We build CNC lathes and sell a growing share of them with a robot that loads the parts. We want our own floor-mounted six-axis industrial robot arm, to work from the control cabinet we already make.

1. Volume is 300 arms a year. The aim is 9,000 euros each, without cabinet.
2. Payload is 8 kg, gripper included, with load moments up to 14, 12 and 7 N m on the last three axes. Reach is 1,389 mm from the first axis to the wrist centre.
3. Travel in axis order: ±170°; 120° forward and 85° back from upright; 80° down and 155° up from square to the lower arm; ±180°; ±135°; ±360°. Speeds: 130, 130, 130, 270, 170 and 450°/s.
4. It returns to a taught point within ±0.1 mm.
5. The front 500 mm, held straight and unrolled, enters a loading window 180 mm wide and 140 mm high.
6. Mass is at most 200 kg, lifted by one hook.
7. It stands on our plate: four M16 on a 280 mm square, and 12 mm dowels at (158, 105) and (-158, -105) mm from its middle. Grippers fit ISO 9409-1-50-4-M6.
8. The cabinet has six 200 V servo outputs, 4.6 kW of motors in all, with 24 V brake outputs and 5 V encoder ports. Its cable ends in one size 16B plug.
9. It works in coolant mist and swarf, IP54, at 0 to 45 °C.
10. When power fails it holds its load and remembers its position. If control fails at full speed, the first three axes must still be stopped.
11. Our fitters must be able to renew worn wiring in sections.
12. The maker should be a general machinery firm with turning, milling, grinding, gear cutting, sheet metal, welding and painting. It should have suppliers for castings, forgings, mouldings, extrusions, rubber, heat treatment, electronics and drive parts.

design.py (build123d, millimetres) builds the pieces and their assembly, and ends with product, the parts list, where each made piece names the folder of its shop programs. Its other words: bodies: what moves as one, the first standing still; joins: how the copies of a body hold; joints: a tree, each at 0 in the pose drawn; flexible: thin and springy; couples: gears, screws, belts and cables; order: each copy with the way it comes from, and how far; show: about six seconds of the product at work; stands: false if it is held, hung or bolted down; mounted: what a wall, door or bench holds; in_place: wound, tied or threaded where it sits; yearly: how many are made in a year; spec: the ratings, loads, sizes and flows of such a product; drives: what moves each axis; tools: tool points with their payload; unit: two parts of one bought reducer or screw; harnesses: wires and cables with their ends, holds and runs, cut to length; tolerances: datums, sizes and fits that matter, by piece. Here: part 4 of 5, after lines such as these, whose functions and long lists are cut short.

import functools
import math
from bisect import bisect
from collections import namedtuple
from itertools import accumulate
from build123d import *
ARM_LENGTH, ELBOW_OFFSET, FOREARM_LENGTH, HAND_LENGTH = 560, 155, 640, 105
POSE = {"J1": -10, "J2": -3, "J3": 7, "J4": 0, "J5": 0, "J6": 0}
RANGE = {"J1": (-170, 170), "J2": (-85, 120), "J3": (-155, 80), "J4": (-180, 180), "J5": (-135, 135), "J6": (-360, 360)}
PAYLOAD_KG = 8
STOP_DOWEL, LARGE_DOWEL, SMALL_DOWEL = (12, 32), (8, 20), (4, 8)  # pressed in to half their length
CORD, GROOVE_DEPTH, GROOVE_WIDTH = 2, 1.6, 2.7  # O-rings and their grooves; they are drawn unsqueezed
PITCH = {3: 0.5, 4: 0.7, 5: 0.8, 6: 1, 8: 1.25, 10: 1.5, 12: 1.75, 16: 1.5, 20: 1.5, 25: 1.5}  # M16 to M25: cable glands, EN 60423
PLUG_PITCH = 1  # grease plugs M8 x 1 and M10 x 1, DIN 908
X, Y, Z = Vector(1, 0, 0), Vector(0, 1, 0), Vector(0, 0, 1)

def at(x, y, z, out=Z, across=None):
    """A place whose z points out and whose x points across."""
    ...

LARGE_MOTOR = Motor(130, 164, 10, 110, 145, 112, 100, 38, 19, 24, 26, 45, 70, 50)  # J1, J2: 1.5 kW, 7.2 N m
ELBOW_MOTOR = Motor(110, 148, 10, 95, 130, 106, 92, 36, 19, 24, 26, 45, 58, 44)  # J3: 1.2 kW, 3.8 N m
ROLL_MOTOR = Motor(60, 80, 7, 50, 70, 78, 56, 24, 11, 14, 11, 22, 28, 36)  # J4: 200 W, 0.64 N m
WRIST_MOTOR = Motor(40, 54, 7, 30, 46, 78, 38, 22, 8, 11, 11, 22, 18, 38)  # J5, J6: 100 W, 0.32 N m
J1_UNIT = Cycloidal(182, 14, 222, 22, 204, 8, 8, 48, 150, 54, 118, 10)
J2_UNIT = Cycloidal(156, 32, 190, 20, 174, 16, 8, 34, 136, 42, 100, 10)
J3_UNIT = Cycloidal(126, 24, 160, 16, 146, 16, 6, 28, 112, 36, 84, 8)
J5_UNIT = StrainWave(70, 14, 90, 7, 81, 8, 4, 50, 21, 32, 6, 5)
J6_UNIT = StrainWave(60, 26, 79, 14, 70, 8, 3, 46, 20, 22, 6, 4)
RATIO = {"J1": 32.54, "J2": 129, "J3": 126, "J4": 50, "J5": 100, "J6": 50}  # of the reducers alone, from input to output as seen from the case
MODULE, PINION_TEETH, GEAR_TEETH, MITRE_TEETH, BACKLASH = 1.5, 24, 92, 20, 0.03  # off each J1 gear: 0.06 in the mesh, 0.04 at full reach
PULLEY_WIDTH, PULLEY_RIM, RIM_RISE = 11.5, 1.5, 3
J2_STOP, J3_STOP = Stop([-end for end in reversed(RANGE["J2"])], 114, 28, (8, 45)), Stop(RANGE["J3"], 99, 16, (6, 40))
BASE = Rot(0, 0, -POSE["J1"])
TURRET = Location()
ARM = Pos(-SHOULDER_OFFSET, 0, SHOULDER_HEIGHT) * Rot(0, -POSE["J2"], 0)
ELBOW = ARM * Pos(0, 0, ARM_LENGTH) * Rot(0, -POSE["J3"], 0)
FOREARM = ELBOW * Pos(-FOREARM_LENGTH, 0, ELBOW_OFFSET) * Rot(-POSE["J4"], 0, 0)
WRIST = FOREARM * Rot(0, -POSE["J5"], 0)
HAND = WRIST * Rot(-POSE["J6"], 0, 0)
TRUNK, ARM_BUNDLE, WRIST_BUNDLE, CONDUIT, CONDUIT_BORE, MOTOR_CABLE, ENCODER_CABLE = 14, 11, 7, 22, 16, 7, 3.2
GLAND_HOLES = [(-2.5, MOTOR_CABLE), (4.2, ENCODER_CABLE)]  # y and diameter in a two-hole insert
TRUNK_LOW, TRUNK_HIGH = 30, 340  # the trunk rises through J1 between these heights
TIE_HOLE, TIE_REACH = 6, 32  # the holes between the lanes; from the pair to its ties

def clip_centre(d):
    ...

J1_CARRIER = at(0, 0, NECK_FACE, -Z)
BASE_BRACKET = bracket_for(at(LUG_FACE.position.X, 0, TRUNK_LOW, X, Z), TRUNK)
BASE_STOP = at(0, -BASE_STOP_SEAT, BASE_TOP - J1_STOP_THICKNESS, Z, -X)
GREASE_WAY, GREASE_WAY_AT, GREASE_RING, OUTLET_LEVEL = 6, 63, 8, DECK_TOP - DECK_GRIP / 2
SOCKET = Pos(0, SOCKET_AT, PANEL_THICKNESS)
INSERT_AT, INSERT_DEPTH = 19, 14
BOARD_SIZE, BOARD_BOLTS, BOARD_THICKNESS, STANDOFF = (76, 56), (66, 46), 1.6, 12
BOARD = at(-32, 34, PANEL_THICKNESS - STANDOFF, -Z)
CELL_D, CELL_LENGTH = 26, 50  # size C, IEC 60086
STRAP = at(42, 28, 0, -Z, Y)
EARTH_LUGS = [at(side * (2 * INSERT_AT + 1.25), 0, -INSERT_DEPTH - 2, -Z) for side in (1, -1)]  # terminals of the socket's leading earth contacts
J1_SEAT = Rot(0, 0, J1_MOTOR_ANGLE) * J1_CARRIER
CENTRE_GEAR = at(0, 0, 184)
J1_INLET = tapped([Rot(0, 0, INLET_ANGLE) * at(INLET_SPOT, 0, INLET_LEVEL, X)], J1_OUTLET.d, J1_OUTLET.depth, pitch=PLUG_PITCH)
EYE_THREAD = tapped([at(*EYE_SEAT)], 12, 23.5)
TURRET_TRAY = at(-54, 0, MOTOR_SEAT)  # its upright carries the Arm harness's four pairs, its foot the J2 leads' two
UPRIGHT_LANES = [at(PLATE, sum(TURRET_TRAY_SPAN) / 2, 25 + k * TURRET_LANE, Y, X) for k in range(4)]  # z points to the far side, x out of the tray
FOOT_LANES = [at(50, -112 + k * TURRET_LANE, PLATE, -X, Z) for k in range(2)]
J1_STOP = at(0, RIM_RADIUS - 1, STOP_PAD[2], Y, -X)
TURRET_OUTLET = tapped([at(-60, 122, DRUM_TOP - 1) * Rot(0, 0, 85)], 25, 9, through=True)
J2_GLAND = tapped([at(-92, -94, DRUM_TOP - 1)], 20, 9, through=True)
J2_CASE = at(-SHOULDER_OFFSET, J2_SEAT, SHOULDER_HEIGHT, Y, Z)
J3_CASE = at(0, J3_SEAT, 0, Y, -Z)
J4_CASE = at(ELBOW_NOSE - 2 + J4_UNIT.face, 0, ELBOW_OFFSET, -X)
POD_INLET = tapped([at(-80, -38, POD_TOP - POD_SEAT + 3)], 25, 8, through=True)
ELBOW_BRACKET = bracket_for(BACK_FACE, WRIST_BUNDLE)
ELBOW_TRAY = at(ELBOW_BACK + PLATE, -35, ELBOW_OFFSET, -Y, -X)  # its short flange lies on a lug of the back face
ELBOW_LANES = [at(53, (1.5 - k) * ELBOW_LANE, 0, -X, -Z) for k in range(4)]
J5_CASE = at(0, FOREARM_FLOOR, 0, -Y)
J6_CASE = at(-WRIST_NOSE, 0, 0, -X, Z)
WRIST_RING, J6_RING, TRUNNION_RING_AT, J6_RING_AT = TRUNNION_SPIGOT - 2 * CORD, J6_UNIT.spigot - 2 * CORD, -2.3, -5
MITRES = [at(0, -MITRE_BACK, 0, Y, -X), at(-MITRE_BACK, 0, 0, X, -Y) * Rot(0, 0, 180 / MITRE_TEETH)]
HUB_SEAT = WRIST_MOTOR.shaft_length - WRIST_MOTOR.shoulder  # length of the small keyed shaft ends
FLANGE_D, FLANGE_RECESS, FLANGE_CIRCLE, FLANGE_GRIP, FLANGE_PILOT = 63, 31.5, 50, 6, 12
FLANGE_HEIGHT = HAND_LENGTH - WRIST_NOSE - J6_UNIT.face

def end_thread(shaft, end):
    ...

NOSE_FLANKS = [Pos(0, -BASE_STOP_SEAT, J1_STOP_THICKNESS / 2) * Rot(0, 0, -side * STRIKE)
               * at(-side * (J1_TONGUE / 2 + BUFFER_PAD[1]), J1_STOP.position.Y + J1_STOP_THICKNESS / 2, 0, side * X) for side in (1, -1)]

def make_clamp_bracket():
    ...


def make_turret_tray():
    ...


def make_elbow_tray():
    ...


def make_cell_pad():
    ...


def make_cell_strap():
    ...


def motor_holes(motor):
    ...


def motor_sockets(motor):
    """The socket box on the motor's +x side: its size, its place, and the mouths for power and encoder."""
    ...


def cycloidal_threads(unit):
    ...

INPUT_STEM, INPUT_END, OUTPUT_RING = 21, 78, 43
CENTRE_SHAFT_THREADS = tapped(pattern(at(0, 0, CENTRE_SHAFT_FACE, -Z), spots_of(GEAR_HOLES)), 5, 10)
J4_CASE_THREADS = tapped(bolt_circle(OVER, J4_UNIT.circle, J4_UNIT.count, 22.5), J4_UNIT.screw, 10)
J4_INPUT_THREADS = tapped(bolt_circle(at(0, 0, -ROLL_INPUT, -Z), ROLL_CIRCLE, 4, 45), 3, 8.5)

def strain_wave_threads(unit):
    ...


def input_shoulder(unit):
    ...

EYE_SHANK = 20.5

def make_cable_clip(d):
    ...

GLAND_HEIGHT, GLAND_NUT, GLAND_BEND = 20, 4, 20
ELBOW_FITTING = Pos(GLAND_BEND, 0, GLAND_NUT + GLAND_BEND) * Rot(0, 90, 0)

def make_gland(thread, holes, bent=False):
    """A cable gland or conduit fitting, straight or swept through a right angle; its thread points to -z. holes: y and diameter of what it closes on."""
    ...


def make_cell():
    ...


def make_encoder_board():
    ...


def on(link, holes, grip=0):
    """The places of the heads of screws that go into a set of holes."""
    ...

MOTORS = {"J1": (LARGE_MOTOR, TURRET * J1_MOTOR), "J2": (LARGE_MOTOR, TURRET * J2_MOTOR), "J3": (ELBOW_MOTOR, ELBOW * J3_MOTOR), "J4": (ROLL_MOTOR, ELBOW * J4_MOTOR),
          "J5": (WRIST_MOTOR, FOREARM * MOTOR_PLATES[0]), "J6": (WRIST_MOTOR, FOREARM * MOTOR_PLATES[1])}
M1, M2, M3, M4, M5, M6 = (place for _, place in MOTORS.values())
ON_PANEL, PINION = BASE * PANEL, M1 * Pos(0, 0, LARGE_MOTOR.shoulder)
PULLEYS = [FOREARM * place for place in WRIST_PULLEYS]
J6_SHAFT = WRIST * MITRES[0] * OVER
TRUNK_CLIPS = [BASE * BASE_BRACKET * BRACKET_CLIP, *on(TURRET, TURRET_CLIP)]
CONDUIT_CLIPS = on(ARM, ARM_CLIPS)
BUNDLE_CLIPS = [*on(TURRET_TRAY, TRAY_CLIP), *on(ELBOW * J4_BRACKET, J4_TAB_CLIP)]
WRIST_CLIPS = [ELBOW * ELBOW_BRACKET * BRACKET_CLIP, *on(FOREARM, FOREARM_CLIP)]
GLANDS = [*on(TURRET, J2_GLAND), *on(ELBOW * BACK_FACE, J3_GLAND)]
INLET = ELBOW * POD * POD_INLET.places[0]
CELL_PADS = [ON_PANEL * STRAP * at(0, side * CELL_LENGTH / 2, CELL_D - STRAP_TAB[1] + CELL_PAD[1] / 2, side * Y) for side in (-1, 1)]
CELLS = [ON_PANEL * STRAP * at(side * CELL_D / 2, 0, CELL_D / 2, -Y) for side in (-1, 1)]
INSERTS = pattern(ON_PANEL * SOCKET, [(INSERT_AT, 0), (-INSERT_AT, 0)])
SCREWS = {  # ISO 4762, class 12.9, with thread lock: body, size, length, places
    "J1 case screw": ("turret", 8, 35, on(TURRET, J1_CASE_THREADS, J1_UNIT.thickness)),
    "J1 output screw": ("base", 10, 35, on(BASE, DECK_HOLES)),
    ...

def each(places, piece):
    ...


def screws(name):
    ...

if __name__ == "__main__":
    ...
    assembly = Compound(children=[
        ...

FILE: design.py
        ON_PANEL * BOARD * make_encoder_board(),  # Encoder board-1
        *each(CELLS, make_cell()),  # Backup cell
        ON_PANEL * STRAP * make_cell_strap(),  # Cell strap-1
        *each(CELL_PADS, make_cell_pad()),  # Cell pad
        *each([BASE * BASE_BRACKET, ELBOW * ELBOW_BRACKET], make_clamp_bracket()),  # Clamp bracket
        TURRET_TRAY * make_turret_tray(),  # Turret tray-1
        ELBOW * ELBOW_TRAY * make_elbow_tray(),  # Elbow tray-1
        *each(BUNDLE_CLIPS, make_cable_clip(ARM_BUNDLE)),  # Bundle clip
        *each(TRUNK_CLIPS, make_cable_clip(TRUNK)),  # Trunk clip
        *each(CONDUIT_CLIPS, make_cable_clip(CONDUIT)),  # Conduit clip
        *each(WRIST_CLIPS, make_cable_clip(WRIST_BUNDLE)),  # Wrist cable clip

        *each(GLANDS, make_gland(J2_GLAND.d, GLAND_HOLES)),  # Cable gland
        *each(on(TURRET, TURRET_OUTLET), make_gland(TURRET_OUTLET.d, [(0, CONDUIT)], bent=True)),  # Elbow gland
        INLET * make_gland(POD_INLET.d, [(0, CONDUIT)]),  # Conduit gland-1
        *screws("J1 case screw"),  # J1 case screw
        *screws("J1 output screw"),  # J1 output screw
        *screws("Cable tube screw"),  # Cable tube screw
        *screws("Centre gear screw"),  # Centre gear screw
        *screws("J1 motor screw"),  # J1 motor screw
        *screws("J1 pinion screw"),  # J1 pinion screw
        *screws("J1 stop screw"),  # J1 stop screw
        *screws("Base stop screw"),  # Base stop screw
        *screws("Base bracket screw"),  # Base bracket screw
        *screws("Turret cover screw"),  # Turret cover screw
        *screws("J2 case screw"),  # J2 case screw
        *screws("J2 motor screw"),  # J2 motor screw
        *screws("J2 input screw"),  # J2 input screw
        *screws("J2 output screw"),  # J2 output screw
        *screws("Arm buffer screw"),  # Arm buffer screw
        *screws("Cable cover screw"),  # Cable cover screw
        *screws("J3 output screw"),  # J3 output screw
        *screws("J3 case screw"),  # J3 case screw
        *screws("J3 motor screw"),  # J3 motor screw
        *screws("J3 input screw"),  # J3 input screw
        *screws("J4 case screw"),  # J4 case screw
        *screws("J4 pulley screw"),  # J4 pulley screw
        *screws("J4 motor screw"),  # J4 motor screw
        *screws("J4 lock screw"),  # J4 lock screw
        *screws("J4 bracket screw"),  # J4 bracket screw
        *screws("Motor cover screw"),  # Motor cover screw
        *screws("Elbow bracket screw"),  # Elbow bracket screw
        *screws("Rear cover screw"),  # Rear cover screw
        *screws("J4 output screw"),  # J4 output screw
        *screws("J5 case screw"),  # J5 case screw
        *screws("J5 motor screw"),  # J5 motor screw
        *screws("J6 motor screw"),  # J6 motor screw
        *screws("J5 plate screw"),  # J5 plate screw
        *screws("J6 plate screw"),  # J6 plate screw
        *screws("J5 cover screw"),  # J5 cover screw
        *screws("J6 cover screw"),  # J6 cover screw
        *screws("J5 output screw"),  # J5 output screw
        *screws("Trunnion screw"),  # Trunnion screw
        *screws("J6 case screw"),  # J6 case screw
        *screws("Flange screw"),  # Flange screw
        *screws("Bottom cover screw"),  # Bottom cover screw
        *screws("Panel screw"),  # Panel screw
        *screws("Socket screw"),  # Socket screw
        *screws("Strap screw"),  # Strap screw
        *screws("Board screw"),  # Board screw
        *screws("Earth screw"),  # Earth screw
        *screws("Panel earth screw"),  # Panel earth screw
        *screws("Outer earth screw"),  # Outer earth screw
        *screws("Arm earth screw"),  # Arm earth screw
        *screws("Base clip screw"),  # Base clip screw
        *screws("Turret clip screw"),  # Turret clip screw
        *screws("Arm clip screw"),  # Arm clip screw
        *screws("Elbow clip screw"),  # Elbow clip screw
        *screws("Forearm clip screw"),  # Forearm clip screw
        *screws("Turret tray screw"),  # Turret tray screw
        *screws("Elbow tray screw"),  # Elbow tray screw
        *screws("Tray clip screw"),  # Tray clip screw
        *screws("Inlet clip screw"),  # Inlet clip screw
    ])


# ================================================================ Product
def point(place, x=0.0, y=0.0, z=0.0):
    return [round(v, 3) for v in (place * Pos(x, y, z)).position]


def way(place, direction=Z):
    return [round(v, 6) for v in (place * Pos(direction)).position - place.position]


def inner_threads(*sets):
    return [{"male": False, "d": holes.d, "pitch": holes.pitch, "from": point(place), "to": point(place, z=-holes.depth)} for holes in sets for place in holes.places]


def outer_thread(d, length, start=0.0, pitch=None):
    return [{"male": True, "d": d, "pitch": pitch or PITCH[d], "from": [0, 0, -start], "to": [0, 0, -length]}]


def bought(name, finish, material, grams, threads=None):
    return {"bought": name, "finish": finish, "material": material, "grams": grams, **({"threads": threads} if threads else {})}


def motor_pieces(piece, motor, name, grams):
    name = f"AC servo motor {name} and absolute encoder"
    stator, rotor, brake, encoder = grams
    return {piece: bought(name, "black paint", "steel", stator, None if motor.flange > 100 else inner_threads(motor_holes(motor))),
            f"{piece} rotor": bought(name, "steel", "steel", rotor, inner_threads(end_thread(motor.shaft, Pos(0, 0, motor.shaft_length)))),
            f"{piece} brake": bought(name, "zinc steel", "steel", brake),
            f"{piece} encoder": bought(name, "green plastic", "PBT-GF30", encoder)}


def reducer_pieces(joint, name, finish, grams, case=(), output=(), shaft=()):
    name = f"{name}, ratio {RATIO[joint]}"
    return {f"{joint} reducer {part}": bought(name, look, "steel", mass, inner_threads(*sets))
            for part, look, mass, sets in zip(("case", "output", "input"), (finish, "steel", "steel"), grams, (case, output, shaft))}


def copies(piece, *numbers):
    return [f"{piece}-{n}" for n in numbers]


def screw_copies(name):
    return copies(name, *range(1, len(SCREWS[name][3]) + 1))


def motor_copies(piece, n, parts=("", " rotor", " brake", " encoder")):
    return [f"{piece}{part}-{n}" for part in parts]


def reducer_copies(joint):
    return [f"{joint} reducer {part}-1" for part in ("case", "output", "input")]


def put(names, place=None, direction=Z, travel=60):
    names = [names] if isinstance(names, str) else names
    return {"put": names} if place is None else {"put": names, "from": way(place, direction), "travel": travel}


def screw_in(*names):
    return [put(screw_copies(name), SCREWS[name][3][0], travel=SCREWS[name][2] + 2) for name in names]


def aside(name, steps, place, direction=Z, travel=150):
    return [{"group": name, "steps": steps}, put(f"@{name}", place, direction, travel)]


def arm_drive(n, piece, copy, motor):
    """J2 or J3. The input gear is screwed to its motor on the bench, and enters the lip seal from the air side."""
    case, output, gear = reducer_copies(f"J{n}")
    unit = [put(motor_copies(piece, copy)), put(f"Motor key-{n}", motor, X), put(gear, motor), *screw_in(f"J{n} input screw"), put(f"{piece} O-ring-{copy}", motor)]
    return [put(f"Input seal-{n - 1}", motor, -Z), put(copies("Grease plug", 2 * n - 3, 2 * n - 2), motor, -Z), put(copies(f"J{n} ring dowel", 1, 2), motor),
            put(f"J{n} case O-ring-1", motor), put([case, output], motor, travel=120),
            put(f"J{n} stop-1", motor), *screw_in(f"J{n} case screw"), *aside(f"J{n} motor", unit, motor, -Z), *screw_in(f"J{n} motor screw"),
            put([f"Large dowel-{n}", f"Output O-ring-{n}"], motor)]


def wrist_drive(n, joint, motor):
    unit = [put(motor_copies("Wrist motor", n)), put(f"Motor plate-{n}", motor), *screw_in(f"{joint} motor screw"), put(f"Wrist key-{n}", motor, X), put(f"Wrist pulley-{n}", motor)]
    return [*aside(f"{joint} motor", unit, motor), *screw_in(f"{joint} plate screw"), put(f"Wrist key-{n + 2}", PULLEYS[n + 1], X, 10), put(f"Wrist pulley-{n + 2}", motor),
            {"put": [f"{joint} belt-1"], "in_place": "wound"}, put(copies("Pulley rim", n, n + 2), motor, travel=10), put(copies("Pulley screw", n, n + 2), motor, travel=10)]


def held_close(*sets, zone=0.2, in_line=(), datum=None):
    """Seats and dowel holes are H7, and the holes round them lie within that zone. in_line: seats that lie true to the datum seat."""
    def band(holes):
        if holes.kind == "seat":
            return {"size": "H7", **({"position": 0.07 if holes.d > 100 else 0.05} if holes in in_line else {})}
        return {"size": "H7", "position": 0.06} if holes.kind == "reamed" else {"position": zone}
    datums = {"datums": [point(datum.places[0], datum.d / 2 + 1.5), point(datum.places[0], datum.d / 2, z=-datum.depth / 2)]} if datum else {}
    return {"general": "ISO 2768-mK", **datums,
            "features": [{"at": point(place, z=-holes.depth / 2), "d": holes.d, **band(holes)} for holes in (*sets, *in_line) for place in holes.places]}


def turned_fits(face, *fits):
    """face: (r, z) on the face that seats. fits: (diameter, z, size, Ra), the first being the register to which the others run true."""
    return {"general": "ISO 2768-fH", "datums": [[face[0], 0, face[1]], [0, fits[0][0] / 2, fits[0][1]]],
            "features": [{"at": [0, d / 2, z], "size": size, "ra": ra, **({"position": 0.03} if k else {})} for k, (d, z, size, ra) in enumerate(fits)]}


def hinge(name, fixed, moving, place, direction=Z):
    travel = {"range": [end - POSE[name] for end in RANGE[name]]} if name in RANGE else {}
    return {"name": name, "type": "hinge", "on": fixed, "moves": moving, "at": point(place), "axis": way(place, direction), **travel}


ORANGE, CAST_ALUMINIUM, BAR_ALUMINIUM = "#e2600e paint", "aluminium A356", "aluminium 6061-T6"
MADE = {
    "Base": ("ductile iron", "black paint"), "Turret": ("ductile iron", ORANGE), "Lower arm": ("ductile iron", ORANGE),
    **{name: (CAST_ALUMINIUM, ORANGE) for name in ("Elbow housing", "Forearm", "Wrist body", "Turret cover", "Cable cover", "Rear cover", "Motor cover", "Belt cover")},
    **{name: ("alloy steel 42CrMo4", "steel") for name in ("Centre gear", "J1 pinion")},
    **{name: ("steel C45", "steel") for name in ("Cable tube", "Trunnion", "J6 shaft", "Tool flange")},
    **{name: ("alloy steel 42CrMo4", ORANGE) for name in ("J1 stop", "J2 stop", "J3 stop")},
    **{name: (BAR_ALUMINIUM, "aluminium") for name in ("Wrist pulley", "J4 motor pulley", "J4 hollow pulley")},
    **{name: ("steel DC01", "zinc steel") for name in ("Pulley rim", "Hollow pulley rim", "Motor plate", "J4 motor plate", "J4 motor bracket")},
    "Clamp bracket": ("mild steel S235", "zinc steel"), "Cell strap": ("steel DC01", "zinc steel"), "Pinion end plate": ("structural steel S355", "zinc steel"),
    **{name: ("rubber NBR", "black rubber") for name in ("Cover gasket", "Panel gasket", "Bottom gasket", "Cell pad")},
    "Connector panel": ("mild steel S235", "black paint"), "Cable sleeve": ("acetal (POM)", "white plastic"), "Encoder board": ("FR4", "green"),
    "Bottom cover": ("steel DC01", "black paint"), "Base stop": ("alloy steel 42CrMo4", "black paint"),
    **{name: ("steel DC01", "zinc steel") for name in ("Turret tray", "Elbow tray")},
}
CONNECTOR = "heavy-duty connector 16B: bulkhead housing with two levers, leading earth contacts and two inserts of 42 crimp contacts, 250 V 10 A"
FIXED = ("", " brake", " encoder")
BODIES = {
    "base": ["Base-1"],
    "turret": ["Turret-1", "Turret cover-1", "J1 reducer case-1", "J2 reducer case-1", *motor_copies("Large motor", 1, FIXED), *motor_copies("Large motor", 2, FIXED), "J1 stop-1",
               *copies("Stop dowel", 1, 2), "J2 stop-1", "Tube seal-1", "Input seal-1", "J1 case O-ring-1", "J2 case O-ring-1", *copies("Large motor O-ring", 1, 2), *copies("Grease plug", 1, 2),
               "Inlet plug-1", *copies("J2 ring dowel", 1, 2), "Lifting eye-1", "Turret tray-1", "Bundle clip-1", "Trunk clip-2", "Cable gland-1", "Elbow gland-1"],
    "lower arm": ["Lower arm-1", "Cable cover-1", "J2 reducer output-1", "J3 reducer output-1", *copies("Output O-ring", 2, 3), *copies("Arm buffer", 1, 2), *copies("Conduit clip", 1, 2),
                  *copies("Large dowel", 2, 3), *copies("Grease plug", 5, 6)],
    "elbow": ["Elbow housing-1", "Rear cover-1", "Motor cover-1", "J3 reducer case-1", "J4 reducer case-1", *motor_copies("J3 motor", 1, FIXED), *motor_copies("J4 motor", 1, FIXED),
              "J3 stop-1", "Input seal-2", "J3 case O-ring-1", "J3 motor O-ring-1", *copies("Grease plug", 3, 4), "J4 motor plate-1", "J4 motor bracket-1", "J4 belt-1", "Clamp bracket-2",
              *copies("J3 ring dowel", 1, 2), "Elbow tray-1", "Bundle clip-2", "Wrist cable clip-1", "Cable gland-2", "Conduit gland-1"],
    "forearm": ["Forearm-1", *copies("Belt cover", 1, 2), *copies("Cover gasket", 1, 2), "J4 reducer output-1", "J5 reducer case-1", "Cable sleeve-1", *motor_copies("Wrist motor", 1, FIXED),
                *motor_copies("Wrist motor", 2, FIXED), *copies("Motor plate", 1, 2), "J5 belt-1", "J6 belt-1", "Support bearing outer-1", "Wrist cable clip-2", "Small dowel-1"],
    "wrist": ["Wrist body-1", "J5 reducer output-1", "J6 reducer case-1", "Trunnion-1", "Support bearing inner-1", "Circlip-1", *copies("Shaft bearing outer", 1, 2),
              "Shaft seal-1", "Wave washer-1", *copies("Wrist O-ring", 1, 2), "J6 case O-ring-1", *copies("Grease plug", 7, 8), "Small dowel-2"],
    "flange": ["Tool flange-1", "J6 reducer output-1", "Small dowel-3"],
    "J1 rotor": ["Large motor rotor-1", "Motor key-1", "J1 pinion-1", "Pinion end plate-1"],
    "J1 input": ["J1 reducer input-1", "Centre gear-1"],
    "J2 rotor": ["Large motor rotor-2", "Motor key-2", "J2 reducer input-1"],
    "J3 rotor": ["J3 motor rotor-1", "Motor key-3", "J3 reducer input-1"],
    "J4 rotor": ["J4 motor rotor-1", "J4 key-1", "J4 motor pulley-1", "Pulley rim-5", "Pulley screw-5"],
    "J4 input": ["J4 reducer input-1", "J4 hollow pulley-1", "Hollow pulley rim-1"],
    "J5 rotor": ["Wrist motor rotor-1", "Wrist key-1", "Wrist pulley-1", "Pulley rim-1", "Pulley screw-1"],
    "J5 input": ["J5 reducer input-1", "Wrist key-3", "Wrist pulley-3", "Pulley rim-3", "Pulley screw-3"],
    "J6 rotor": ["Wrist motor rotor-2", "Wrist key-2", "Wrist pulley-2", "Pulley rim-2", "Pulley screw-2"],
    "J6 shaft": ["J6 shaft-1", *copies("Wrist key", 4, 5), "Wrist pulley-4", "Pulley rim-4", "Pulley screw-4", "Mitre shim-1", "Mitre gear-1", "Mitre screw-1", *copies("Shaft bearing inner", 1, 2)],
    "J6 input": ["J6 reducer input-1", "Wrist key-6", "Mitre shim-2", "Mitre gear-2", "Mitre screw-2"],
}

# Wiring
# By axis: the motor's copy, the size of its phase wires, its rated current, its brake's current.
LEADS = {"J1": ("Large motor-1", "AWG16", 8.3, 0.8), "J2": ("Large motor-2", "AWG16", 8.3, 0.8), "J3": ("J3 motor-1", "AWG20", 4.5, 0.6),
         "J4": ("J4 motor-1", "AWG22", 1.6, 0.3), "J5": ("Wrist motor-1", "AWG22", 1.1, 0.25), "J6": ("Wrist motor-2", "AWG22", 1.1, 0.25)}
ENCODER_AMPS, FLEX_WIRE, KINDS = 0.08, "PTFE flex 600 V", ("power", "encoder")
LINK_NETS = ["+5V_IN", "GND", "+5V_IN", "GND", *(net for joint in LEADS for net in (f"{joint}_SDP", f"{joint}_SDN", "SHIELD"))]
# Where two harnesses part: the link and its tray, then for power and for the encoders the plug pair and its lane.
TRAYS = {"turret": ("Turret tray-1", TURRET_TRAY), "elbow": ("Elbow tray-1", ELBOW * ELBOW_TRAY)}
PAIRS = {
    "J2 lead": ("turret", ("Mini-Fit 2x3", FOOT_LANES[0]), ("DF11 2x3", FOOT_LANES[1])),
    "J3-J4": ("turret", ("Micro-Fit 2x7", UPRIGHT_LANES[0]), ("DF11 2x7", UPRIGHT_LANES[1])),
    "J5-J6": ("turret", ("Micro-Fit 2x6", UPRIGHT_LANES[2]), ("DF11 2x6", UPRIGHT_LANES[3])),
    "J3 lead": ("elbow", ("Micro-Fit 2x3", ELBOW_LANES[1]), ("DF11 2x3", ELBOW_LANES[0])),
    "wrist": ("elbow", ("Micro-Fit 2x6", ELBOW_LANES[2]), ("DF11 2x6", ELBOW_LANES[3])),
}
PLUG_LIFT = {"Mini-Fit": 5, "Micro-Fit": 4, "DF11": 3}  # from the tray to the middle of a plug
PLUG_LENGTH = {"Mini-Fit": 11, "Micro-Fit": 8, "DF11": 4}  # from where the pair meets to the wires


def encoder_nets(joint):
    return ["+5V", "GND", f"{joint}_SDP", f"{joint}_SDN", "VBAT", "SHIELD"]


def motor_cores(joint):
    _, size, amps, brake = LEADS[joint]
    return [(f"{joint}_U", size, "red", amps), (f"{joint}_V", size, "white", amps), (f"{joint}_W", size, "black", amps), ("PE", size, "green-yellow", 0),
            (f"{joint}_BRAKE", "AWG24", "brown", brake), ("BRAKE_0V", "AWG24", "blue", brake)]


def motor_wires(joint, start, end, earth=None):
    """start, end: a plug, and which six of its pins."""
    return [[net, earth if earth and net == "PE" else f"{start[0]} power.{6 * start[1] + pin}", f"{end[0]} power.{6 * end[1] + pin}", f"{size} {colour} {FLEX_WIRE}", amps]
            for pin, (net, size, colour, amps) in enumerate(motor_cores(joint), 1)]


def encoder_cable(joint, start, end):
    """Its sixth conductor is the screen's drain wire."""
    cores = zip(encoder_nets(joint), ("red", "black", "blue", "violet", "orange", "grey"), (ENCODER_AMPS, ENCODER_AMPS, 0.02, 0.02, 0.001, 0))
    return {"kind": "6x0.08 screened twisted-pair torsion robot cable", "d": ENCODER_CABLE, "from": f"{start[0]} encoder", "to": f"{end[0]} encoder",
            "cores": [[net, str(6 * start[1] + pin), str(6 * end[1] + pin), colour, amps] for pin, (net, colour, amps) in enumerate(cores, 1)]}


def wire_end(copy, by, place, **more):
    return {"on": copy, "by": by, "at": point(place), "out": way(place), "row": way(place, Y), **more}


def ring_end(screw, n, out):
    _, d, _, places = SCREWS[screw]
    return {"on": f"{screw}-{n}", "by": f"ring M{d}", "at": point(places[n - 1]), "out": out, "row": way(places[n - 1])}


def motor_ends(joint, **more):
    motor, place = MOTORS[joint]
    plugs = ("M17 6", "M12 6") if motor.flange > 100 else ("Micro-Fit 2x3", "JST GH 6")
    return {f"{joint} {kind}": wire_end(LEADS[joint][0], plug, place * mouth, keyed="by lead length and a numbered sleeve", **more)
            for kind, plug, mouth in zip(KINDS, plugs, motor_sockets(motor)[2])}


def pair_places(name):
    link, *plugs = PAIRS[name]
    return [(kind, plug, TRAYS[link][1] * lane * Pos(PLUG_LIFT[plug.split()[0]], 0)) for kind, (plug, lane) in zip(KINDS, plugs)]


def pair_ends(name, other, supply=False, **more):
    """The plugs that mate with those of the other harness, on the side of the supply or of the motors."""
    return {f"{name} {kind}": {"body": PAIRS[name][0], "by": plug, "at": point(place), "out": way(place, -Z if supply else Z), "row": way(place, Y),
                               "mates": f"{other.format(kind)}.{name} {kind}", **more} for kind, plug, place in pair_places(name)}


def pair_ties(*names, supply=False, **more):
    """The ties that hold the wires behind these plugs to their tray."""
    return {f"{name} {kind} tie": {"tie": TRAYS[PAIRS[name][0]][0], "at": point(place, z=-TIE_REACH if supply else TIE_REACH), "along": way(place), **more}
            for name in names for kind, _, place in pair_places(name)}


def pair_runs(*names):
    return [[f"{name} {kind} tie", TIE_REACH - PLUG_LENGTH[plug.split()[0]], f"{name} {kind}"] for name in names for kind, plug, _ in pair_places(name)]


def insert_end(n):
    return wire_end("Base socket-1", "heavy-duty 42", INSERTS[n - 1] * at(0, 0, -INSERT_DEPTH, -Z), drawn=f"Socket insert-{n}", amps=10, keyed="coding pins")


def board_end(ref, **more):
    return {"board": "Encoder board-1", "ref": ref, **more}


def clipped(copy, place, d):
    return {"by": copy, "at": point(place, *clip_centre(d)), "along": way(place, Y)}


def in_gland(copy, place, y=0.0):
    return {"by": copy, "at": point(place, 0, y, GLAND_HEIGHT - 6), "along": way(place)}


def run(start, length, end, link=TURRET, *spots, cover=None):
    via = [start, length, *(point(link, *spot) for spot in spots), end]
    return {"via": via, "cover": cover} if cover else via


def motor_leads(joint, source, n, after, inner, outer):
    """The two jacketed cables of a motor that stands outside, each through its hole in a gland. inner, outer: for each its length, link and way.
    The gland is threaded on before the inner plugs' housings; these pass its tapped hole, so the leads are changed as a set."""
    pair, size = f"{joint} lead", {"AWG16": 1, "AWG20": 0.5}[LEADS[joint][1]]
    power = {"kind": f"4x{size}+2x0.25 PUR servo cable 600 V", "d": MOTOR_CABLE, "from": f"{pair} power", "to": f"{joint} power",
             "cores": [[net, str(pin), str(pin), colour + " 0.25 mm2" * (pin > 4), amps] for pin, (net, _, colour, amps) in enumerate(motor_cores(joint), 1)]}
    ends = {**pair_ends(pair, source, fitted_in_place=True), **motor_ends(joint)}
    return [{"name": f"{joint} {kind} lead", "after": after, "ends": {name: ends[name] for name in (cable["from"], cable["to"])},
             "holds": {tie: hold, "gland": in_gland(f"Cable gland-{n}", GLANDS[n - 1], y)}, "cables": [cable],
             "runs": [tail, run(tie, inside[0], "gland", *inside[1:]), run("gland", outside[0], cable["to"], *outside[1:])]}
            for kind, cable, (y, _), (tie, hold), tail, inside, outside
            in zip(KINDS, (power, encoder_cable(joint, (pair, 0), (joint, 0))), GLAND_HOLES, pair_ties(pair).items(), pair_runs(pair), inner, outer)]


IN_CONDUIT = f"conduit {CONDUIT_BORE}"
TURRET_PINS = {"J1": ("J1", 0), "J2": ("J2 lead", 0), "J3": ("J3-J4", 0), "J4": ("J3-J4", 1), "J5": ("J5-J6", 0), "J6": ("J5-J6", 1)}
ELBOW_PINS = {"J3": ("J3 lead", 0), "J4": ("J4", 0), "J5": ("wrist", 0), "J6": ("wrist", 1)}
BASE_HARNESS = {
    "name": "Base", "after": "Pulley screw-4",
    "ends": {"socket power": insert_end(1), "board 1 encoder": board_end("J2"), "board 2 encoder": board_end("J3"), "earth": ring_end("Earth screw", 2, way(BASE, -Y)),
             "earth splice": {"by": "splice", "at": point(BASE, 135, -58, 60), "along": way(BASE, X)},
             **motor_ends("J1"), **pair_ends("J2 lead", "J2 {} lead", True), **pair_ends("J3-J4", "Arm", True), **pair_ends("J5-J6", "Arm", True)},
    "holds": {"base": clipped("Trunk clip-1", TRUNK_CLIPS[0], TRUNK), "turret": clipped("Trunk clip-2", TRUNK_CLIPS[1], TRUNK), **pair_ties("J2 lead", "J3-J4", "J5-J6", supply=True)},
    "runs": [
        # Service loops: the panel swings down with the encoders plugged in, so that the cells are changed without losing zero.
        run("socket power", 185, "base", BASE, (215, 12, 40), (200, -36, 32), (175, -38, 32), (158, -6, 30), cover="braid"),
        run("board 1 encoder", 305, "base", BASE, (205, -48, 128), (188, -5, 146), (188, 48, 128), (190, 44, 76), (170, 10, 38)),
        run("board 2 encoder", 295, "base", BASE, (208, -22, 125), (200, 15, 142), (202, 58, 120), (202, 54, 68), (174, 14, 34)),
        run("earth", 48, "earth splice"),
        run("earth splice", 110, "base", BASE, (160, -45, 52), (162, -12, 38)),
        # Between the clips the fine-stranded wires and torsion cables lie loose and greased, so that each twists by itself.
        run("base", 495, "turret", BASE, (55, 0, TRUNK_LOW), (12, 0, 45), (0, 0, 85), (0, 0, 160), (0, 0, 235), (-2, 0, 300), (-5, -14, 330)),
        run("turret", 155, "J1 power", TURRET, (0, -105, 332), (8, -108, 300), (30, -76, 290)),
        run("turret", 180, "J1 encoder", TURRET, (0, -108, 332), (6, -112, 300), (30, -76, 290)),
        run("turret", 175, "J2 lead power tie", TURRET, (8, -108, 328), (40, -122, 295), (56, -114, 262)),
        run("turret", 170, "J2 lead encoder tie", TURRET, (8, -104, 328), (40, -110, 295), (56, -96, 260)),
        run("turret", 160, "J3-J4 power tie", TURRET, (-8, -104, 328), (-30, -106, 290), (-46, -78, 262)),
        run("turret", 150, "J3-J4 encoder tie", TURRET, (-8, -104, 330), (-30, -106, 300), (-47, -78, 281)),
        run("turret", 135, "J5-J6 power tie", TURRET, (-10, -104, 330), (-32, -106, 311), (-47, -80, 300)),
        run("turret", 130, "J5-J6 encoder tie", TURRET, (-8, -102, 332), (-32, -108, 321), (-48, -84, 319)),
        *pair_runs("J2 lead", "J3-J4", "J5-J6"),
    ],
    "wires": [*(wire for k, (joint, end) in enumerate(TURRET_PINS.items()) for wire in motor_wires(joint, ("socket", k), end, earth="earth splice.1")),
              ["PE", "earth.1", "earth splice.1", f"AWG14 green-yellow {FLEX_WIRE}"], ["PE", "earth splice.1", "J3-J4 power.13", f"AWG18 green-yellow {FLEX_WIRE}"]],
    "cables": [encoder_cable(joint, (f"board {k // 3 + 1}", k % 3), end) for k, (joint, end) in enumerate(TURRET_PINS.items())],
}
ARM_HARNESS = {  # conduit and glands are threaded on before the turret plugs' housings; all plugs pass the glands' tapped holes one by one
    "name": "Arm", "after": "Motor cover screw-6",
    "ends": {**pair_ends("J3-J4", "Base", fitted_in_place=True), **pair_ends("J5-J6", "Base", fitted_in_place=True), "arm earth": ring_end("Arm earth screw", 1, way(ARM, -Z)),
             **motor_ends("J4"), **pair_ends("J3 lead", "J3 {} lead", True), **pair_ends("wrist", "Wrist", True)},
    "holds": {"tub": clipped("Bundle clip-1", BUNDLE_CLIPS[0], ARM_BUNDLE), "outlet": in_gland("Elbow gland-1", TURRET_OUTLET.places[0] * ELBOW_FITTING),
              "arm foot": clipped("Conduit clip-1", CONDUIT_CLIPS[0], CONDUIT), "arm head": clipped("Conduit clip-2", CONDUIT_CLIPS[1], CONDUIT),
              "inlet": in_gland("Conduit gland-1", INLET), "fork": clipped("Bundle clip-2", BUNDLE_CLIPS[1], ARM_BUNDLE),
              **pair_ties("J3-J4", "J5-J6"), **pair_ties("J3 lead", "wrist", supply=True)},
    "runs": [
        *pair_runs("J3-J4", "J5-J6", "J3 lead", "wrist"),
        run("J3-J4 power tie", 70, "tub"), run("J3-J4 encoder tie", 80, "tub"), run("J5-J6 power tie", 95, "tub"), run("J5-J6 encoder tie", 110, "tub"),
        # Glands and conduit clips hold only the conduit; the wires themselves are gripped at "tub" and "fork", beyond its two ends.
        run("tub", 200, "outlet", TURRET, (-38, 104, 254), (-54, 121, 295), (-60, 122, 335), (-60, 122, 355), (-64, 126, 373), cover="braid"),
        run("outlet", 400, "arm foot", TURRET, (-76, 222, 396), (-138, 240, 460), (-172, 188, 540), cover=IN_CONDUIT),  # a wide loop for the conduit's bend radius
        run("arm foot", 115, "arm earth"),  # it leaves the conduit under a sealed shrink boot
        run("arm foot", 248, "arm head", cover=IN_CONDUIT),
        run("arm head", 450, "inlet", ELBOW, (0, 185, -50), (-25, 232, 70), (-65, 228, 170), cover=IN_CONDUIT),
        run("inlet", 120, "fork", cover="braid"),
        run("fork", 120, "J4 power", ELBOW, (-60, 10, 190), (-38, 30, 176)),
        run("fork", 130, "J4 encoder", ELBOW, (-60, 9, 190), (-38, 30, 174)),
        run("fork", 135, "J3 lead power tie", ELBOW, (-74, -8, 186), (-50, -30, 158)), run("fork", 150, "J3 lead encoder tie", ELBOW, (-76, -10, 184), (-54, -32, 146)),
        run("fork", 125, "wrist power tie", ELBOW, (-72, -6, 188), (-48, -29, 170)), run("fork", 120, "wrist encoder tie", ELBOW, (-72, -6, 192), (-46, -29, 184)),
    ],
    "wires": [*(wire for joint, end in ELBOW_PINS.items() for wire in motor_wires(joint, TURRET_PINS[joint], end)), ["PE", "J3-J4 power.13", "arm earth.1", f"AWG18 green-yellow {FLEX_WIRE}"]],
    "cables": [encoder_cable(joint, TURRET_PINS[joint], end) for joint, end in ELBOW_PINS.items()],
}
WRIST_HARNESS = {
    "name": "Wrist", "after": "J4 lock screw-4",
    "ends": {**pair_ends("wrist", "Arm", after="Arm clip screw-2"), **motor_ends("J5"), **motor_ends("J6")},
    "holds": {"elbow": clipped("Wrist cable clip-1", WRIST_CLIPS[0], WRIST_BUNDLE), "forearm": clipped("Wrist cable clip-2", WRIST_CLIPS[1], WRIST_BUNDLE),
              **pair_ties("wrist", after="Arm clip screw-2")},
    "runs": [
        *pair_runs("wrist"),
        run("wrist power tie", 130, "elbow", ELBOW, (108, -36, 163), (130, -20, 159)),
        run("wrist encoder tie", 140, "elbow", ELBOW, (108, -33, 180), (132, -17, 168)),
        run("elbow", 470, "forearm", FOREARM, (600, 0, 0), (500, 0, 0), (420, 0, 0)),  # loose and greased, as in J1
        run("forearm", 135, "J5 power", FOREARM, (235, 4, 27), (195, 6, 27)),
        run("forearm", 140, "J5 encoder", FOREARM, (235, -4, 27), (195, -6, 27)),
        run("forearm", 85, "J6 power"),
        run("forearm", 78, "J6 encoder"),
    ],
    "wires": [wire for joint in ("J5", "J6") for wire in motor_wires(joint, ELBOW_PINS[joint], (joint, 0))],
    "cables": [encoder_cable(joint, ELBOW_PINS[joint], (joint, 0)) for joint in ("J5", "J6")],
}
MOTOR_LEADS = [
    *motor_leads("J2", "Base", 1, "Turret clip screw-1", [(165, TURRET, (-82, -104, 268)), (170, TURRET, (-82, -91, 268))], [(56,), (70,)]),
    *motor_leads("J3", "Arm", 2, "Arm clip screw-2", [(125, ELBOW, (85, -28, 146), (106, -10, 128)), (115, ELBOW, (85, -26, 131), (104, -4, 120))],
                 [(175, ELBOW, (112, -14, 36), (126, -60, 42)), (195, ELBOW, (110, -14, 38), (120, -62, 40))]),
]
LINK_HARNESS = {
    "name": "Signal link", "after": "Board screw-4", "ends": {"signals": insert_end(2), "board": board_end("J1")},
    "runs": [run("signals", 95, "board", BASE, (212, -24, 62), (212, -30, 92))],
    "wires": [[net, f"signals.{pin}", f"board.{pin}", f"AWG24 {colour} PTFE", 3 * ENCODER_AMPS] for pin, (net, colour) in enumerate(zip(LINK_NETS, ("red", "black") * 2), 1)],
    "cables": [{"kind": "3x0.14 screened twisted-pair cable, one pair and drain", "d": 2.6, "from": "signals", "to": "board",
                "cores": [[LINK_NETS[pin - 1], str(pin), str(pin), colour, 0.02] for pin, colour in enumerate(("blue", "violet", "grey"), 5 + 3 * k)]} for k in range(len(LEADS))],
}
EARTH_BONDS = [{
    "name": f"{name} bond", "after": after, "ends": {"socket": wire_end("Base socket-1", "ferrule", ON_PANEL * SOCKET * lug), "ring": ring},
    "runs": [run("socket", length, "ring", BASE, *spots)], "wires": [["PE", "socket.1", "ring.1", "2.5 mm2 green-yellow flex"]],
} for lug, (name, after, ring, length, spots) in zip(EARTH_LUGS, (
    ("Base", "Earth screw-2", ring_end("Earth screw", 1, way(BASE, -Z)), 195, [(212, 52, 34), (180, 50, 36), (150, 20, 58), (125, -12, 52)]),
    ("Panel", "Panel earth screw-1", ring_end("Panel earth screw", 1, way(BASE, -Z)), 67, [(220, -52, 46), (238, -62, 54)])))]
CELL_LEADS = [{
    "name": f"Cell lead {n}", "after": "Strap screw-2",
    "ends": {"cell": wire_end(f"Backup cell-{n}", "lead", cell * Pos(0, 0, CELL_LENGTH / 2), pitch=2), "board": board_end(f"J{n + 3}", keyed="either cell fits either socket")},
    "runs": [run("cell", 35, "board", cover="twisted")],
    "wires": [[f"CELL{n}", "cell.1", "board.1", "AWG26 red", 0.001], ["GND", "cell.2", "board.2", "AWG26 black", 0.001]],
} for n, cell in enumerate(CELLS, 1)]

RINGS = [("J2", J2_UNIT, J2_STOP), ("J3", J3_UNIT, J3_STOP)]
FLANGE_FITS = turned_fits((FLANGE_D / 2 - 2, 0), (FLANGE_PILOT, FLANGE_GRIP / 2, "H7", 0.8), (FLANGE_RECESS, FLANGE_HEIGHT - 3, "H7", 0.8), (FLANGE_D, FLANGE_HEIGHT - 3, "h8", 1.6))

product = {
    "name": "Six-axis industrial robot arm, 8 kg",
    "yearly": 300,
    "pieces": {
        **{name: {"folder": name.lower().replace(" ", "_"), "material": material, "finish": finish} for name, (material, finish) in MADE.items()},
        **{name: {"bought": f"ISO4762 M{d}x{length}"} for name, (_, d, length, _) in SCREWS.items()},
        # The large motor's own shaft seal closes the J1 grease room
        **motor_pieces("Large motor", LARGE_MOTOR, "130 flange, lip-sealed shaft, 200 V 1500 W, 7.2 N m at 8.3 A, with brake 12 N m", (4700, 1900, 1000, 100)),  # 2,000 rpm rated, 3,000 at most
        **motor_pieces("J3 motor", ELBOW_MOTOR, "110 flange, 200 V 1200 W, 3.8 N m, up to 3,000 rpm, with brake 8 N m", (3300, 1300, 800, 100)),
        **motor_pieces("J4 motor", ROLL_MOTOR, "60 flange, 200 V 200 W, 0.64 N m, up to 4,000 rpm, with brake 1.3 N m", (750, 250, 250, 50)),
        **motor_pieces("Wrist motor", WRIST_MOTOR, "40 flange, 200 V 100 W, 0.32 N m, up to 4,000 rpm, with brake 0.35 N m", (420, 120, 110, 30)),
        **reducer_pieces("J1", "hollow cycloidal reducer RV-50C with angular contact bearings", "steel", (7400, 6600, 600), output=cycloidal_threads(J1_UNIT), shaft=[CENTRE_SHAFT_THREADS]),
        **reducer_pieces("J2", "cycloidal reducer RV-80N with angular contact bearings", ORANGE, (3500, 5800, 220), output=cycloidal_threads(J2_UNIT)),
        **reducer_pieces("J3", "cycloidal reducer RV-42N with angular contact bearings", ORANGE, (2200, 3900, 220), output=cycloidal_threads(J3_UNIT)),
        **reducer_pieces("J4", "hollow strain wave reducer size 25 with crossed roller bearing", "steel", (950, 750, 400), [J4_CASE_THREADS], shaft=[J4_INPUT_THREADS]),
        **reducer_pieces("J5", "strain wave reducer size 20 with crossed roller bearing", "steel", (520, 260, 120), output=[strain_wave_threads(J5_UNIT)],
                         shaft=[end_thread(WRIST_MOTOR.shaft, input_shoulder(J5_UNIT) * Pos(0, 0, HUB_SEAT))]),
        **reducer_pieces("J6", "strain wave reducer size 17 with crossed roller bearing", "blackened steel", (620, 210, 120), output=[strain_wave_threads(J6_UNIT)],
                         shaft=[end_thread(WRIST_MOTOR.shaft, input_shoulder(J6_UNIT) * Pos(0, 0, HUB_SEAT))]),
        "J4 belt": bought("toothed belt HTD 330-5M-9", "black rubber", "rubber CR", 12),
        "J5 belt": bought("toothed belt HTD 410-5M-9", "black rubber", "rubber CR", 15),
        "J6 belt": bought("toothed belt HTD 550-5M-9", "black rubber", "rubber CR", 20),
        "Mitre gear": bought("hardened mitre gear, module 1.5, 20 teeth, bore 8", "steel", "steel", 45),
        "Mitre shim": bought("shim ring 8 x 13 x 0.5, picked from 0.3 to 0.7", "brass", "brass C260", 0.3),
        "Pulley screw": {"bought": "ISO7380 M3x8"},
        "Mitre screw": bought("button head screw M3x8 with captive washer 12", "blackened steel", "steel", 2, outer_thread(3, 8, PULLEY_RIM)),
        "Support bearing inner": bought("sealed ball bearing 16008 C3, 40 x 68 x 9", "steel", "steel", 45),
        "Support bearing outer": bought("sealed ball bearing 16008 C3, 40 x 68 x 9", "steel", "steel", 85),
        "Shaft bearing inner": {"bought": "BEARING 6900"},
        "Shaft bearing outer": {"bought": "BEARING 6900"},
        "Circlip": {**bought("circlip DIN 471 40 x 1.75", "blackened steel", "spring steel", 6), "flexible": True},
        "Motor key": bought("parallel key DIN 6885 A 6 x 6 x 16", "steel", "steel", 4),
        "J4 key": bought("parallel key DIN 6885 A 4 x 4 x 8", "steel", "steel", 1),
        "Wrist key": bought("parallel key DIN 6885 A 2 x 2 x 8", "steel", "steel", 0.3),
        "Tube seal": bought("radial lip seal DIN 3760 40 x 52 x 7", "black rubber", "rubber NBR", 10),
        "Input seal": bought("radial lip seal DIN 3760 32 x 45 x 7", "brown rubber", "rubber FKM", 9),
        "Shaft seal": bought("radial lip seal DIN 3760 form A, 10 x 18 x 6", "brown rubber", "rubber FKM", 3),
        "Wave washer": {**bought("wave spring washer 17 x 21.6 x 0.25, 2.2 free, 30 N at 1.5", "blackened steel", "spring steel", 0.3), "flexible": True},
        "Stop dowel": bought("hardened dowel pin ISO 8734 {} m6 x {}".format(*STOP_DOWEL), "steel", "steel", 28),
        "J2 ring dowel": bought("hardened dowel pin ISO 8734 {} m6 x {}".format(*J2_STOP.dowel), "steel", "steel", 18),
        "J3 ring dowel": bought("hardened dowel pin ISO 8734 {} m6 x {}".format(*J3_STOP.dowel), "steel", "steel", 9),
        "Lifting eye": bought("lifting eye bolt DIN 580 M12, 340 kg", "blackened steel", "steel", 180, outer_thread(EYE_THREAD.d, EYE_SHANK)),
        "Large dowel": bought("hardened diamond locating pin {} m6 x {}".format(*LARGE_DOWEL), "steel", "steel", 7),
        "Small dowel": bought("hardened diamond locating pin {} m6 x {}".format(*SMALL_DOWEL), "steel", "steel", 0.7),
        **{f"{piece} O-ring": {"bought": f"ORING {bore}x{CORD}"} for piece, bore in (
            ("J1 case", J1_UNIT.spigot + 3), ("J2 case", J2_UNIT.spigot + 3), ("J3 case", J3_UNIT.spigot + 3),
            ("Large motor", LARGE_MOTOR.spigot + 3), ("J3 motor", ELBOW_MOTOR.spigot + 3), ("Output", OUTPUT_RING),
            ("Outlet", GREASE_RING), ("Wrist", WRIST_RING), ("J6 case", J6_RING))},
        "Grease plug": bought("screw plug DIN 908 M8 x 1 with captive seal", "zinc steel", "steel", 5, outer_thread(8, 8, pitch=PLUG_PITCH)),
        "Inlet plug": bought("screw plug DIN 908 M10 x 1 with captive seal", "blackened steel", "steel", 8, outer_thread(10, 8, pitch=PLUG_PITCH)),
        "Outlet plug": bought("screw plug DIN 908 M10 x 1 with captive seal", "blackened steel", "steel", 8, outer_thread(10, 8, pitch=PLUG_PITCH)),
        "Base buffer": bought("buffer pad 24 x 25, cut from polyurethane sheet 6, 95 Shore A", "black rubber", "TPU", 4),
        "Arm buffer": bought("stop buffer 32 x 15, polyurethane on a flanged 42CrMo4 core of 22", "#e2600e plastic", "steel", 55),
        "Base socket": bought(CONNECTOR, "grey paint", "aluminium A380", 160),
        "Socket insert": bought(CONNECTOR, "light grey plastic", "PC", 60),
        "Standoff": {"bought": f"STANDOFF M3x{STANDOFF}"},
        "Backup cell": bought("lithium primary cell ER26500 3.6 V, sleeved and capped, with leads, encoder backup", "blue plastic", "steel", 55),
        "Trunk clip": bought(f"rubber-lined cable clip DIN 3016, {TRUNK}", "zinc steel", "steel", 6),
        "Bundle clip": bought(f"rubber-lined cable clip DIN 3016, {ARM_BUNDLE}", "zinc steel", "steel", 5),
        "Conduit clip": bought(f"rubber-lined cable clip DIN 3016, {CONDUIT}", "zinc steel", "steel", 10),
        "Wrist cable clip": bought(f"rubber-lined cable clip DIN 3016, {WRIST_BUNDLE}", "zinc steel", "steel", 4),
        "Cable gland": bought("cable gland M20 x 1.5 with sealing insert for 7 and 3.2, IP68", "black plastic", "PA6", 12, outer_thread(20, 8)),
        "Elbow gland": bought("swivel conduit gland M25 x 1.5, swept 90 degrees, IP66", "black plastic", "PA6", 26, outer_thread(25, 8)),
        "Conduit gland": bought("swivel conduit gland M25 x 1.5, straight, IP66", "black plastic", "PA6", 14, outer_thread(25, 8)),
    },
    "bodies": {name: members + [copy for screw, (owner, *_) in SCREWS.items() if owner == name for copy in screw_copies(screw)] for name, members in BODIES.items()},
    "joins": [  # the standoffs are self-clinching; their knurl is left out
        ["Tube seal-1", "Turret-1", "press"], ["Input seal-1", "Turret-1", "press"], ["Input seal-2", "Elbow housing-1", "press"],
        ["Shaft seal-1", "Trunnion-1", "press"], ["Circlip-1", "Trunnion-1", "snap"],
        *([dowel, "Turret-1", "press"] for dowel in (*copies("Stop dowel", 1, 2), *copies("J2 ring dowel", 1, 2))),
        *([dowel, "Elbow housing-1", "press"] for dowel in copies("J3 ring dowel", 1, 2)),
        *([pad, "Base stop-1", "glue"] for pad in copies("Base buffer", 1, 2)),
        *([dowel, f"{joint} reducer output-1", "press"] for joint, dowel in zip(RANGE, [*copies("Large dowel", 1, 2, 3), "Small dowel-1"])),
        ["Small dowel-2", "Wrist body-1", "press"], ["Small dowel-3", "Tool flange-1", "press"],
        *([standoff, "Connector panel-1", "press"] for standoff in copies("Standoff", 1, 2, 3, 4)),
        *([pad, "Cell strap-1", "glue"] for pad in copies("Cell pad", 1, 2)),
    ],

    "joints": [
        hinge("J1", "base", "turret", J1_CARRIER, -Z), hinge("J2", "turret", "lower arm", J2_CASE, -Z), hinge("J3", "lower arm", "elbow", ELBOW * J3_CASE, -Z),
        hinge("J4", "elbow", "forearm", ELBOW * J4_CASE), hinge("J5", "forearm", "wrist", FOREARM, -Y), hinge("J6", "wrist", "flange", WRIST * J6_CASE),
        hinge("J1 input", "turret", "J1 input", CENTRE_GEAR), hinge("J1 rotor", "turret", "J1 rotor", M1, -Z),
        hinge("J2 rotor", "turret", "J2 rotor", M2, -Z), hinge("J3 rotor", "elbow", "J3 rotor", M3, -Z),
        hinge("J4 input", "elbow", "J4 input", ELBOW * J4_CASE), hinge("J4 rotor", "elbow", "J4 rotor", M4),
        hinge("J5 input", "forearm", "J5 input", FOREARM * J5_CASE), hinge("J5 rotor", "forearm", "J5 rotor", M5, -Z),
        hinge("J6 input", "wrist", "J6 input", WRIST * J6_CASE), hinge("J6 shaft", "wrist", "J6 shaft", J6_SHAFT), hinge("J6 rotor", "forearm", "J6 rotor", M6),
    ],
    "couples": [
        *({"follows": f"{joint} {follower}", "drive": joint, "ratio": sign * RATIO[joint], "between": [f"{joint} reducer input-1", f"{joint} reducer output-1"], "unit": True}
          for joint, follower, sign in (("J1", "input", -1), ("J2", "rotor", 1), ("J3", "rotor", -1), ("J4", "input", -1), ("J5", "input", -1), ("J6", "input", -1))),
        {"follows": "J1 rotor", "drive": "J1 input", "ratio": -GEAR_TEETH / PINION_TEETH, "between": ["J1 pinion-1", "Centre gear-1"]},
        {"follows": "J4 rotor", "drive": "J4 input", "between": ["J4 motor pulley-1", "J4 hollow pulley-1"], "belt": "J4 belt-1"},
        {"follows": "J5 rotor", "drive": "J5 input", "between": ["Wrist pulley-1", "Wrist pulley-3"], "belt": "J5 belt-1"},
        {"follows": "J6 shaft", "drive": "J6 input", "ratio": -1, "between": ["Mitre gear-1", "Mitre gear-2"]},
        {"follows": "J6 rotor", "drive": "J6 shaft", "between": ["Wrist pulley-2", "Wrist pulley-4"], "belt": "J6 belt-1"},
    ],
    "drives": [  # motor torque x ratio x efficiency (0.8 cycloidal, 0.7 strain wave), within the reducer's rating; at full speed the motors run at 2,700 to 3,750 rpm
        {"joint": "J1", "by": ["Large motor-1", "Large motor rotor-1"], "rated": 490, "peak": 1225, "speed": 130, "brake": True},
        {"joint": "J2", "by": ["Large motor-2", "Large motor rotor-2"], "rated": 740, "peak": 1900, "speed": 130, "brake": True},
        {"joint": "J3", "by": ["J3 motor-1", "J3 motor rotor-1"], "rated": 380, "peak": 1000, "speed": 130, "brake": True},
        {"joint": "J4", "by": ["J4 motor-1", "J4 motor rotor-1"], "rated": 33, "peak": 95, "speed": 270, "brake": True},
        {"joint": "J5", "by": ["Wrist motor-1", "Wrist motor rotor-1"], "rated": 22, "peak": 65, "speed": 170, "brake": True},
        {"joint": "J6", "by": ["Wrist motor-2", "Wrist motor rotor-2"], "rated": 11, "peak": 32, "speed": 450, "brake": True, "with": "J5"},
    ],
    "tools": [{"on": "Tool flange-1", "at": point(HAND, -HAND_LENGTH), "payload_kg": PAYLOAD_KG}],
    # The cabinet, which is left out, feeds three rails through the base socket, and its two-channel stop circuit cuts the first two:
    #   200 V three-phase from six servo drives, 8.3, 8.3, 4.5, 1.6, 1.1 and 1.1 A (three times that at peak): power insert, Base harness (J1), J2 lead, Arm harness (J4), J3 lead, Wrist harness (J5, J6);
    #   24 V from six brake relays, 3 A in all: the same insert, harnesses and plugs, to the spring-closed brakes;
    #   5 V from the drives' encoder ports, 0.5 A, with a serial pair for each axis: signal insert, Signal link, the Encoder board's 1 A fuse, the same harnesses, encoders J1 to J6.
    # The fourth rail is 3.6 V from the two backup cells, under 1 mA: Cell leads, Encoder board, the same harnesses, the encoders' turn counters.
    # Earth comes in on the socket's leading contacts, which are bonded to base and panel. From the base it goes to the lower arm and to each motor, which earths its link.
    # The encoder screens have pins of their own, and reach earth through the board's standoffs, apart from 0 V. No wire enters the wrist.
    "harnesses": [BASE_HARNESS, ARM_HARNESS, WRIST_HARNESS, *MOTOR_LEADS, LINK_HARNESS, *EARTH_BONDS, *CELL_LEADS],
    "order": [
        put("Base-1"), put("Base stop-1", BASE, -Y), put("Outlet plug-1", BASE, Y), *screw_in("Base stop screw", "Outer earth screw"),
        *(put(f"Base buffer-{n}", BASE * BASE_STOP * flank, travel=20) for n, flank in enumerate(NOSE_FLANKS, 1)),
        *aside("turret", [
            put("Turret-1"), put("Tube seal-1", J1_SEAT, travel=80), put(copies("Stop dowel", 1, 2), J1_STOP), put("Inlet plug-1", J1_INLET.places[0]), put("Lifting eye-1", TURRET),
            *aside("J1 reducer", [put(reducer_copies("J1")), put("Large dowel-1", J1_SEAT), put("Centre gear-1", TURRET), *screw_in("Centre gear screw"), put("J1 case O-ring-1", TURRET)], J1_SEAT),
            *screw_in("J1 case screw"), put(["Output O-ring-1", "Outlet O-ring-1"], J1_SEAT), put("Cable tube-1", J1_SEAT, travel=140), *screw_in("Cable tube screw"),
        ], TURRET),
        *screw_in("J1 output screw"), put("Bottom gasket-1", BASE, -Z), put("Bottom cover-1", BASE, -Z), *screw_in("Bottom cover screw"),
        put("J1 stop-1", J1_STOP), *screw_in("J1 stop screw"), {"put": ["Turret tray-1"], "path": [[52, 0, 0], [0, 0, 140]]}, *screw_in("Turret tray screw"),
        *aside("J1 motor", [put(motor_copies("Large motor", 1)), put("Motor key-1", M1, X), put("J1 pinion-1", M1), put("Pinion end plate-1", M1), *screw_in("J1 pinion screw"),
                            put("Large motor O-ring-1", M1)], TURRET, travel=200),
        *screw_in("J1 motor screw"), *arm_drive(2, "Large motor", 2, M2),
        *aside("lower arm", [put("Lower arm-1"), put(copies("Arm buffer", 1, 2), ARM, -Y), *screw_in("Arm buffer screw"), put(copies("Grease plug", 5, 6), ARM, Y)], ARM, Y, 30),
        *screw_in("J2 output screw"),
        *aside("elbow", [put("Elbow housing-1"), *arm_drive(3, "J3 motor", 1, M3)], ELBOW, -Y), *screw_in("J3 output screw"),
        *aside("forearm", [
            put("Forearm-1"), *aside("wrist body", [put("Wrist body-1"), put("Small dowel-2", WRIST, Y)], FOREARM, -X, 130), put("Grease plug-7", WRIST), put("Grease plug-8", WRIST, -Z),
            *aside("J5 reducer", [put(reducer_copies("J5")), put("Wrist O-ring-1", WRIST, -Y)], FOREARM, Y), *screw_in("J5 output screw"),
            *aside("trunnion", [put("Trunnion-1"), put("Shaft seal-1", WRIST, -Y), put("Wrist O-ring-2", WRIST, Y), put(["Shaft bearing inner-1", "Shaft bearing outer-1"], WRIST, Y),
                                put("Wave washer-1", WRIST, -Y), put(["Shaft bearing inner-2", "Shaft bearing outer-2"], WRIST, -Y),
                                put("J6 shaft-1", WRIST, -Y), put("Mitre shim-1", WRIST, Y), put("Wrist key-5", J6_SHAFT, X), put("Mitre gear-1", WRIST, Y), put("Mitre screw-1", WRIST, Y)], WRIST, -Y),
            *screw_in("Trunnion screw"), put(["Support bearing inner-1", "Support bearing outer-1"], WRIST, -Y), put("Circlip-1", WRIST, -Y),
            *screw_in("J5 case screw"),  # once the wrist has settled between its two bearings
            *aside("J6 reducer", [put(reducer_copies("J6")), put(["J6 case O-ring-1", "Mitre shim-2"], WRIST, X), put("Wrist key-6", WRIST * MITRES[1], X),
                                  put("Mitre gear-2", WRIST, X), put("Mitre screw-2", WRIST, X)], WRIST, -X),
            *screw_in("J6 case screw"), *aside("tool flange", [put("Tool flange-1"), put("Small dowel-3", WRIST, X)], WRIST, -X, 60),
            *screw_in("Flange screw"), put("Cable sleeve-1", FOREARM, X),
            *aside("J4 reducer", [put(reducer_copies("J4")), put("Small dowel-1", ELBOW, -X), put("J4 hollow pulley-1", ELBOW, X), put("Hollow pulley rim-1", ELBOW, X),
                                  *screw_in("J4 pulley screw")], ELBOW, X),
            *screw_in("J4 output screw"), *wrist_drive(1, "J5", M5),
        ], FOREARM, -X),
        *screw_in("J4 case screw"),
        *aside("J4 motor", [put(motor_copies("J4 motor", 1)), put("J4 motor plate-1", M4), *screw_in("J4 motor screw"), put("J4 motor bracket-1", M4),
                            put("J4 key-1", M4, X), put("J4 motor pulley-1", M4)], ELBOW, Y),
        *screw_in("J4 bracket screw"), {"put": ["J4 belt-1"], "in_place": "wound"}, put("Pulley rim-5", ELBOW, Y), put("Pulley screw-5", M4, travel=10),
        *screw_in("J4 lock screw"),  # with the motor drawn outward to the belt's tension
        # Each harness is drawn in before its clips and glands are closed round it.
        put("Wrist cable clip-2", FOREARM, Y, 80), *screw_in("Forearm clip screw"),
        *aside("J4 clamp", [put("Clamp bracket-2"), put("Wrist cable clip-1", WRIST_CLIPS[0]), *screw_in("Elbow clip screw")], ELBOW, X), *screw_in("Elbow bracket screw"),
        put("Elbow tray-1", ELBOW, X, 110), *screw_in("Elbow tray screw"),
        *wrist_drive(2, "J6", M6),
        *aside("J1 clamp", [put("Clamp bracket-1"), put("Trunk clip-1", TRUNK_CLIPS[0]), *screw_in("Base clip screw")], BASE, X, 170), *screw_in("Base bracket screw", "Earth screw"),
        put("Trunk clip-2", TURRET), *screw_in("Turret clip screw"), put("Cable gland-1", TURRET, travel=20),
        put("Motor cover-1", ELBOW, Y), *screw_in("Motor cover screw"), put("Conduit gland-1", INLET), put("Elbow gland-1", TURRET, travel=12),
        {"put": ["Bundle clip-2"], "path": [way(ELBOW, move) for move in (30 * X, 6 * Y - 30 * Z, 150 * X)]}, *screw_in("Inlet clip screw"),
        put(copies("Conduit clip", 1, 2), ARM, Y), *screw_in("Arm earth screw", "Arm clip screw"),
        {"put": ["Bundle clip-1"], "path": [[0, 0, 20], [0, 45, 0], [25, 0, 0], [0, 0, 110]]}, *screw_in("Tray clip screw"),
        *aside("rear cover", [put("Rear cover-1"), put("Cable gland-2", GLANDS[1])], ELBOW, X), *screw_in("Rear cover screw"),
        put("Panel gasket-1", ON_PANEL),
        *aside("panel", [put("Connector panel-1"), put(copies("Standoff", 1, 2, 3, 4), ON_PANEL), put(["Base socket-1", *copies("Socket insert", 1, 2)], ON_PANEL),
                         *screw_in("Socket screw", "Panel earth screw"), put("Encoder board-1", ON_PANEL, -Z), *screw_in("Board screw"),
                         put("Backup cell-1", ON_PANEL, -Z), put("Backup cell-2", ON_PANEL, -Z),
                         *aside("strap", [put("Cell strap-1"), put(copies("Cell pad", 1, 2), ON_PANEL)], ON_PANEL, -Z),
                         *screw_in("Strap screw")], ON_PANEL),
        *screw_in("Panel screw"),
        put("Turret cover-1", TURRET), *screw_in("Turret cover screw"), put("Cable cover-1", ARM, Y), *screw_in("Cable cover screw"),
        put("Cover gasket-1", M5), put("Belt cover-1", M5), *screw_in("J5 cover screw"), put("Cover gasket-2", M6), put("Belt cover-2", M6), *screw_in("J6 cover screw"),
    ],
    "show": [
        {"move": {"J1": 60, "J2": 38, "J3": -8, "J5": 56, "J6": 90}, "seconds": 1.2},
        {"move": {"J1": 60, "J2": 5, "J3": -15, "J5": 96, "J6": 90}, "seconds": 0.8},
        {"move": {"J1": -70, "J2": -10, "J3": -20, "J4": 180, "J5": -26, "J6": -180}, "seconds": 1.8},
        {"move": {"J1": -70, "J2": 30, "J3": -55, "J4": 180, "J5": -21, "J6": -180}, "seconds": 0.8},
        {"move": {"J1": 0, "J2": 0, "J3": 0, "J4": 0, "J5": 0, "J6": 0}, "seconds": 1.6},
    ],
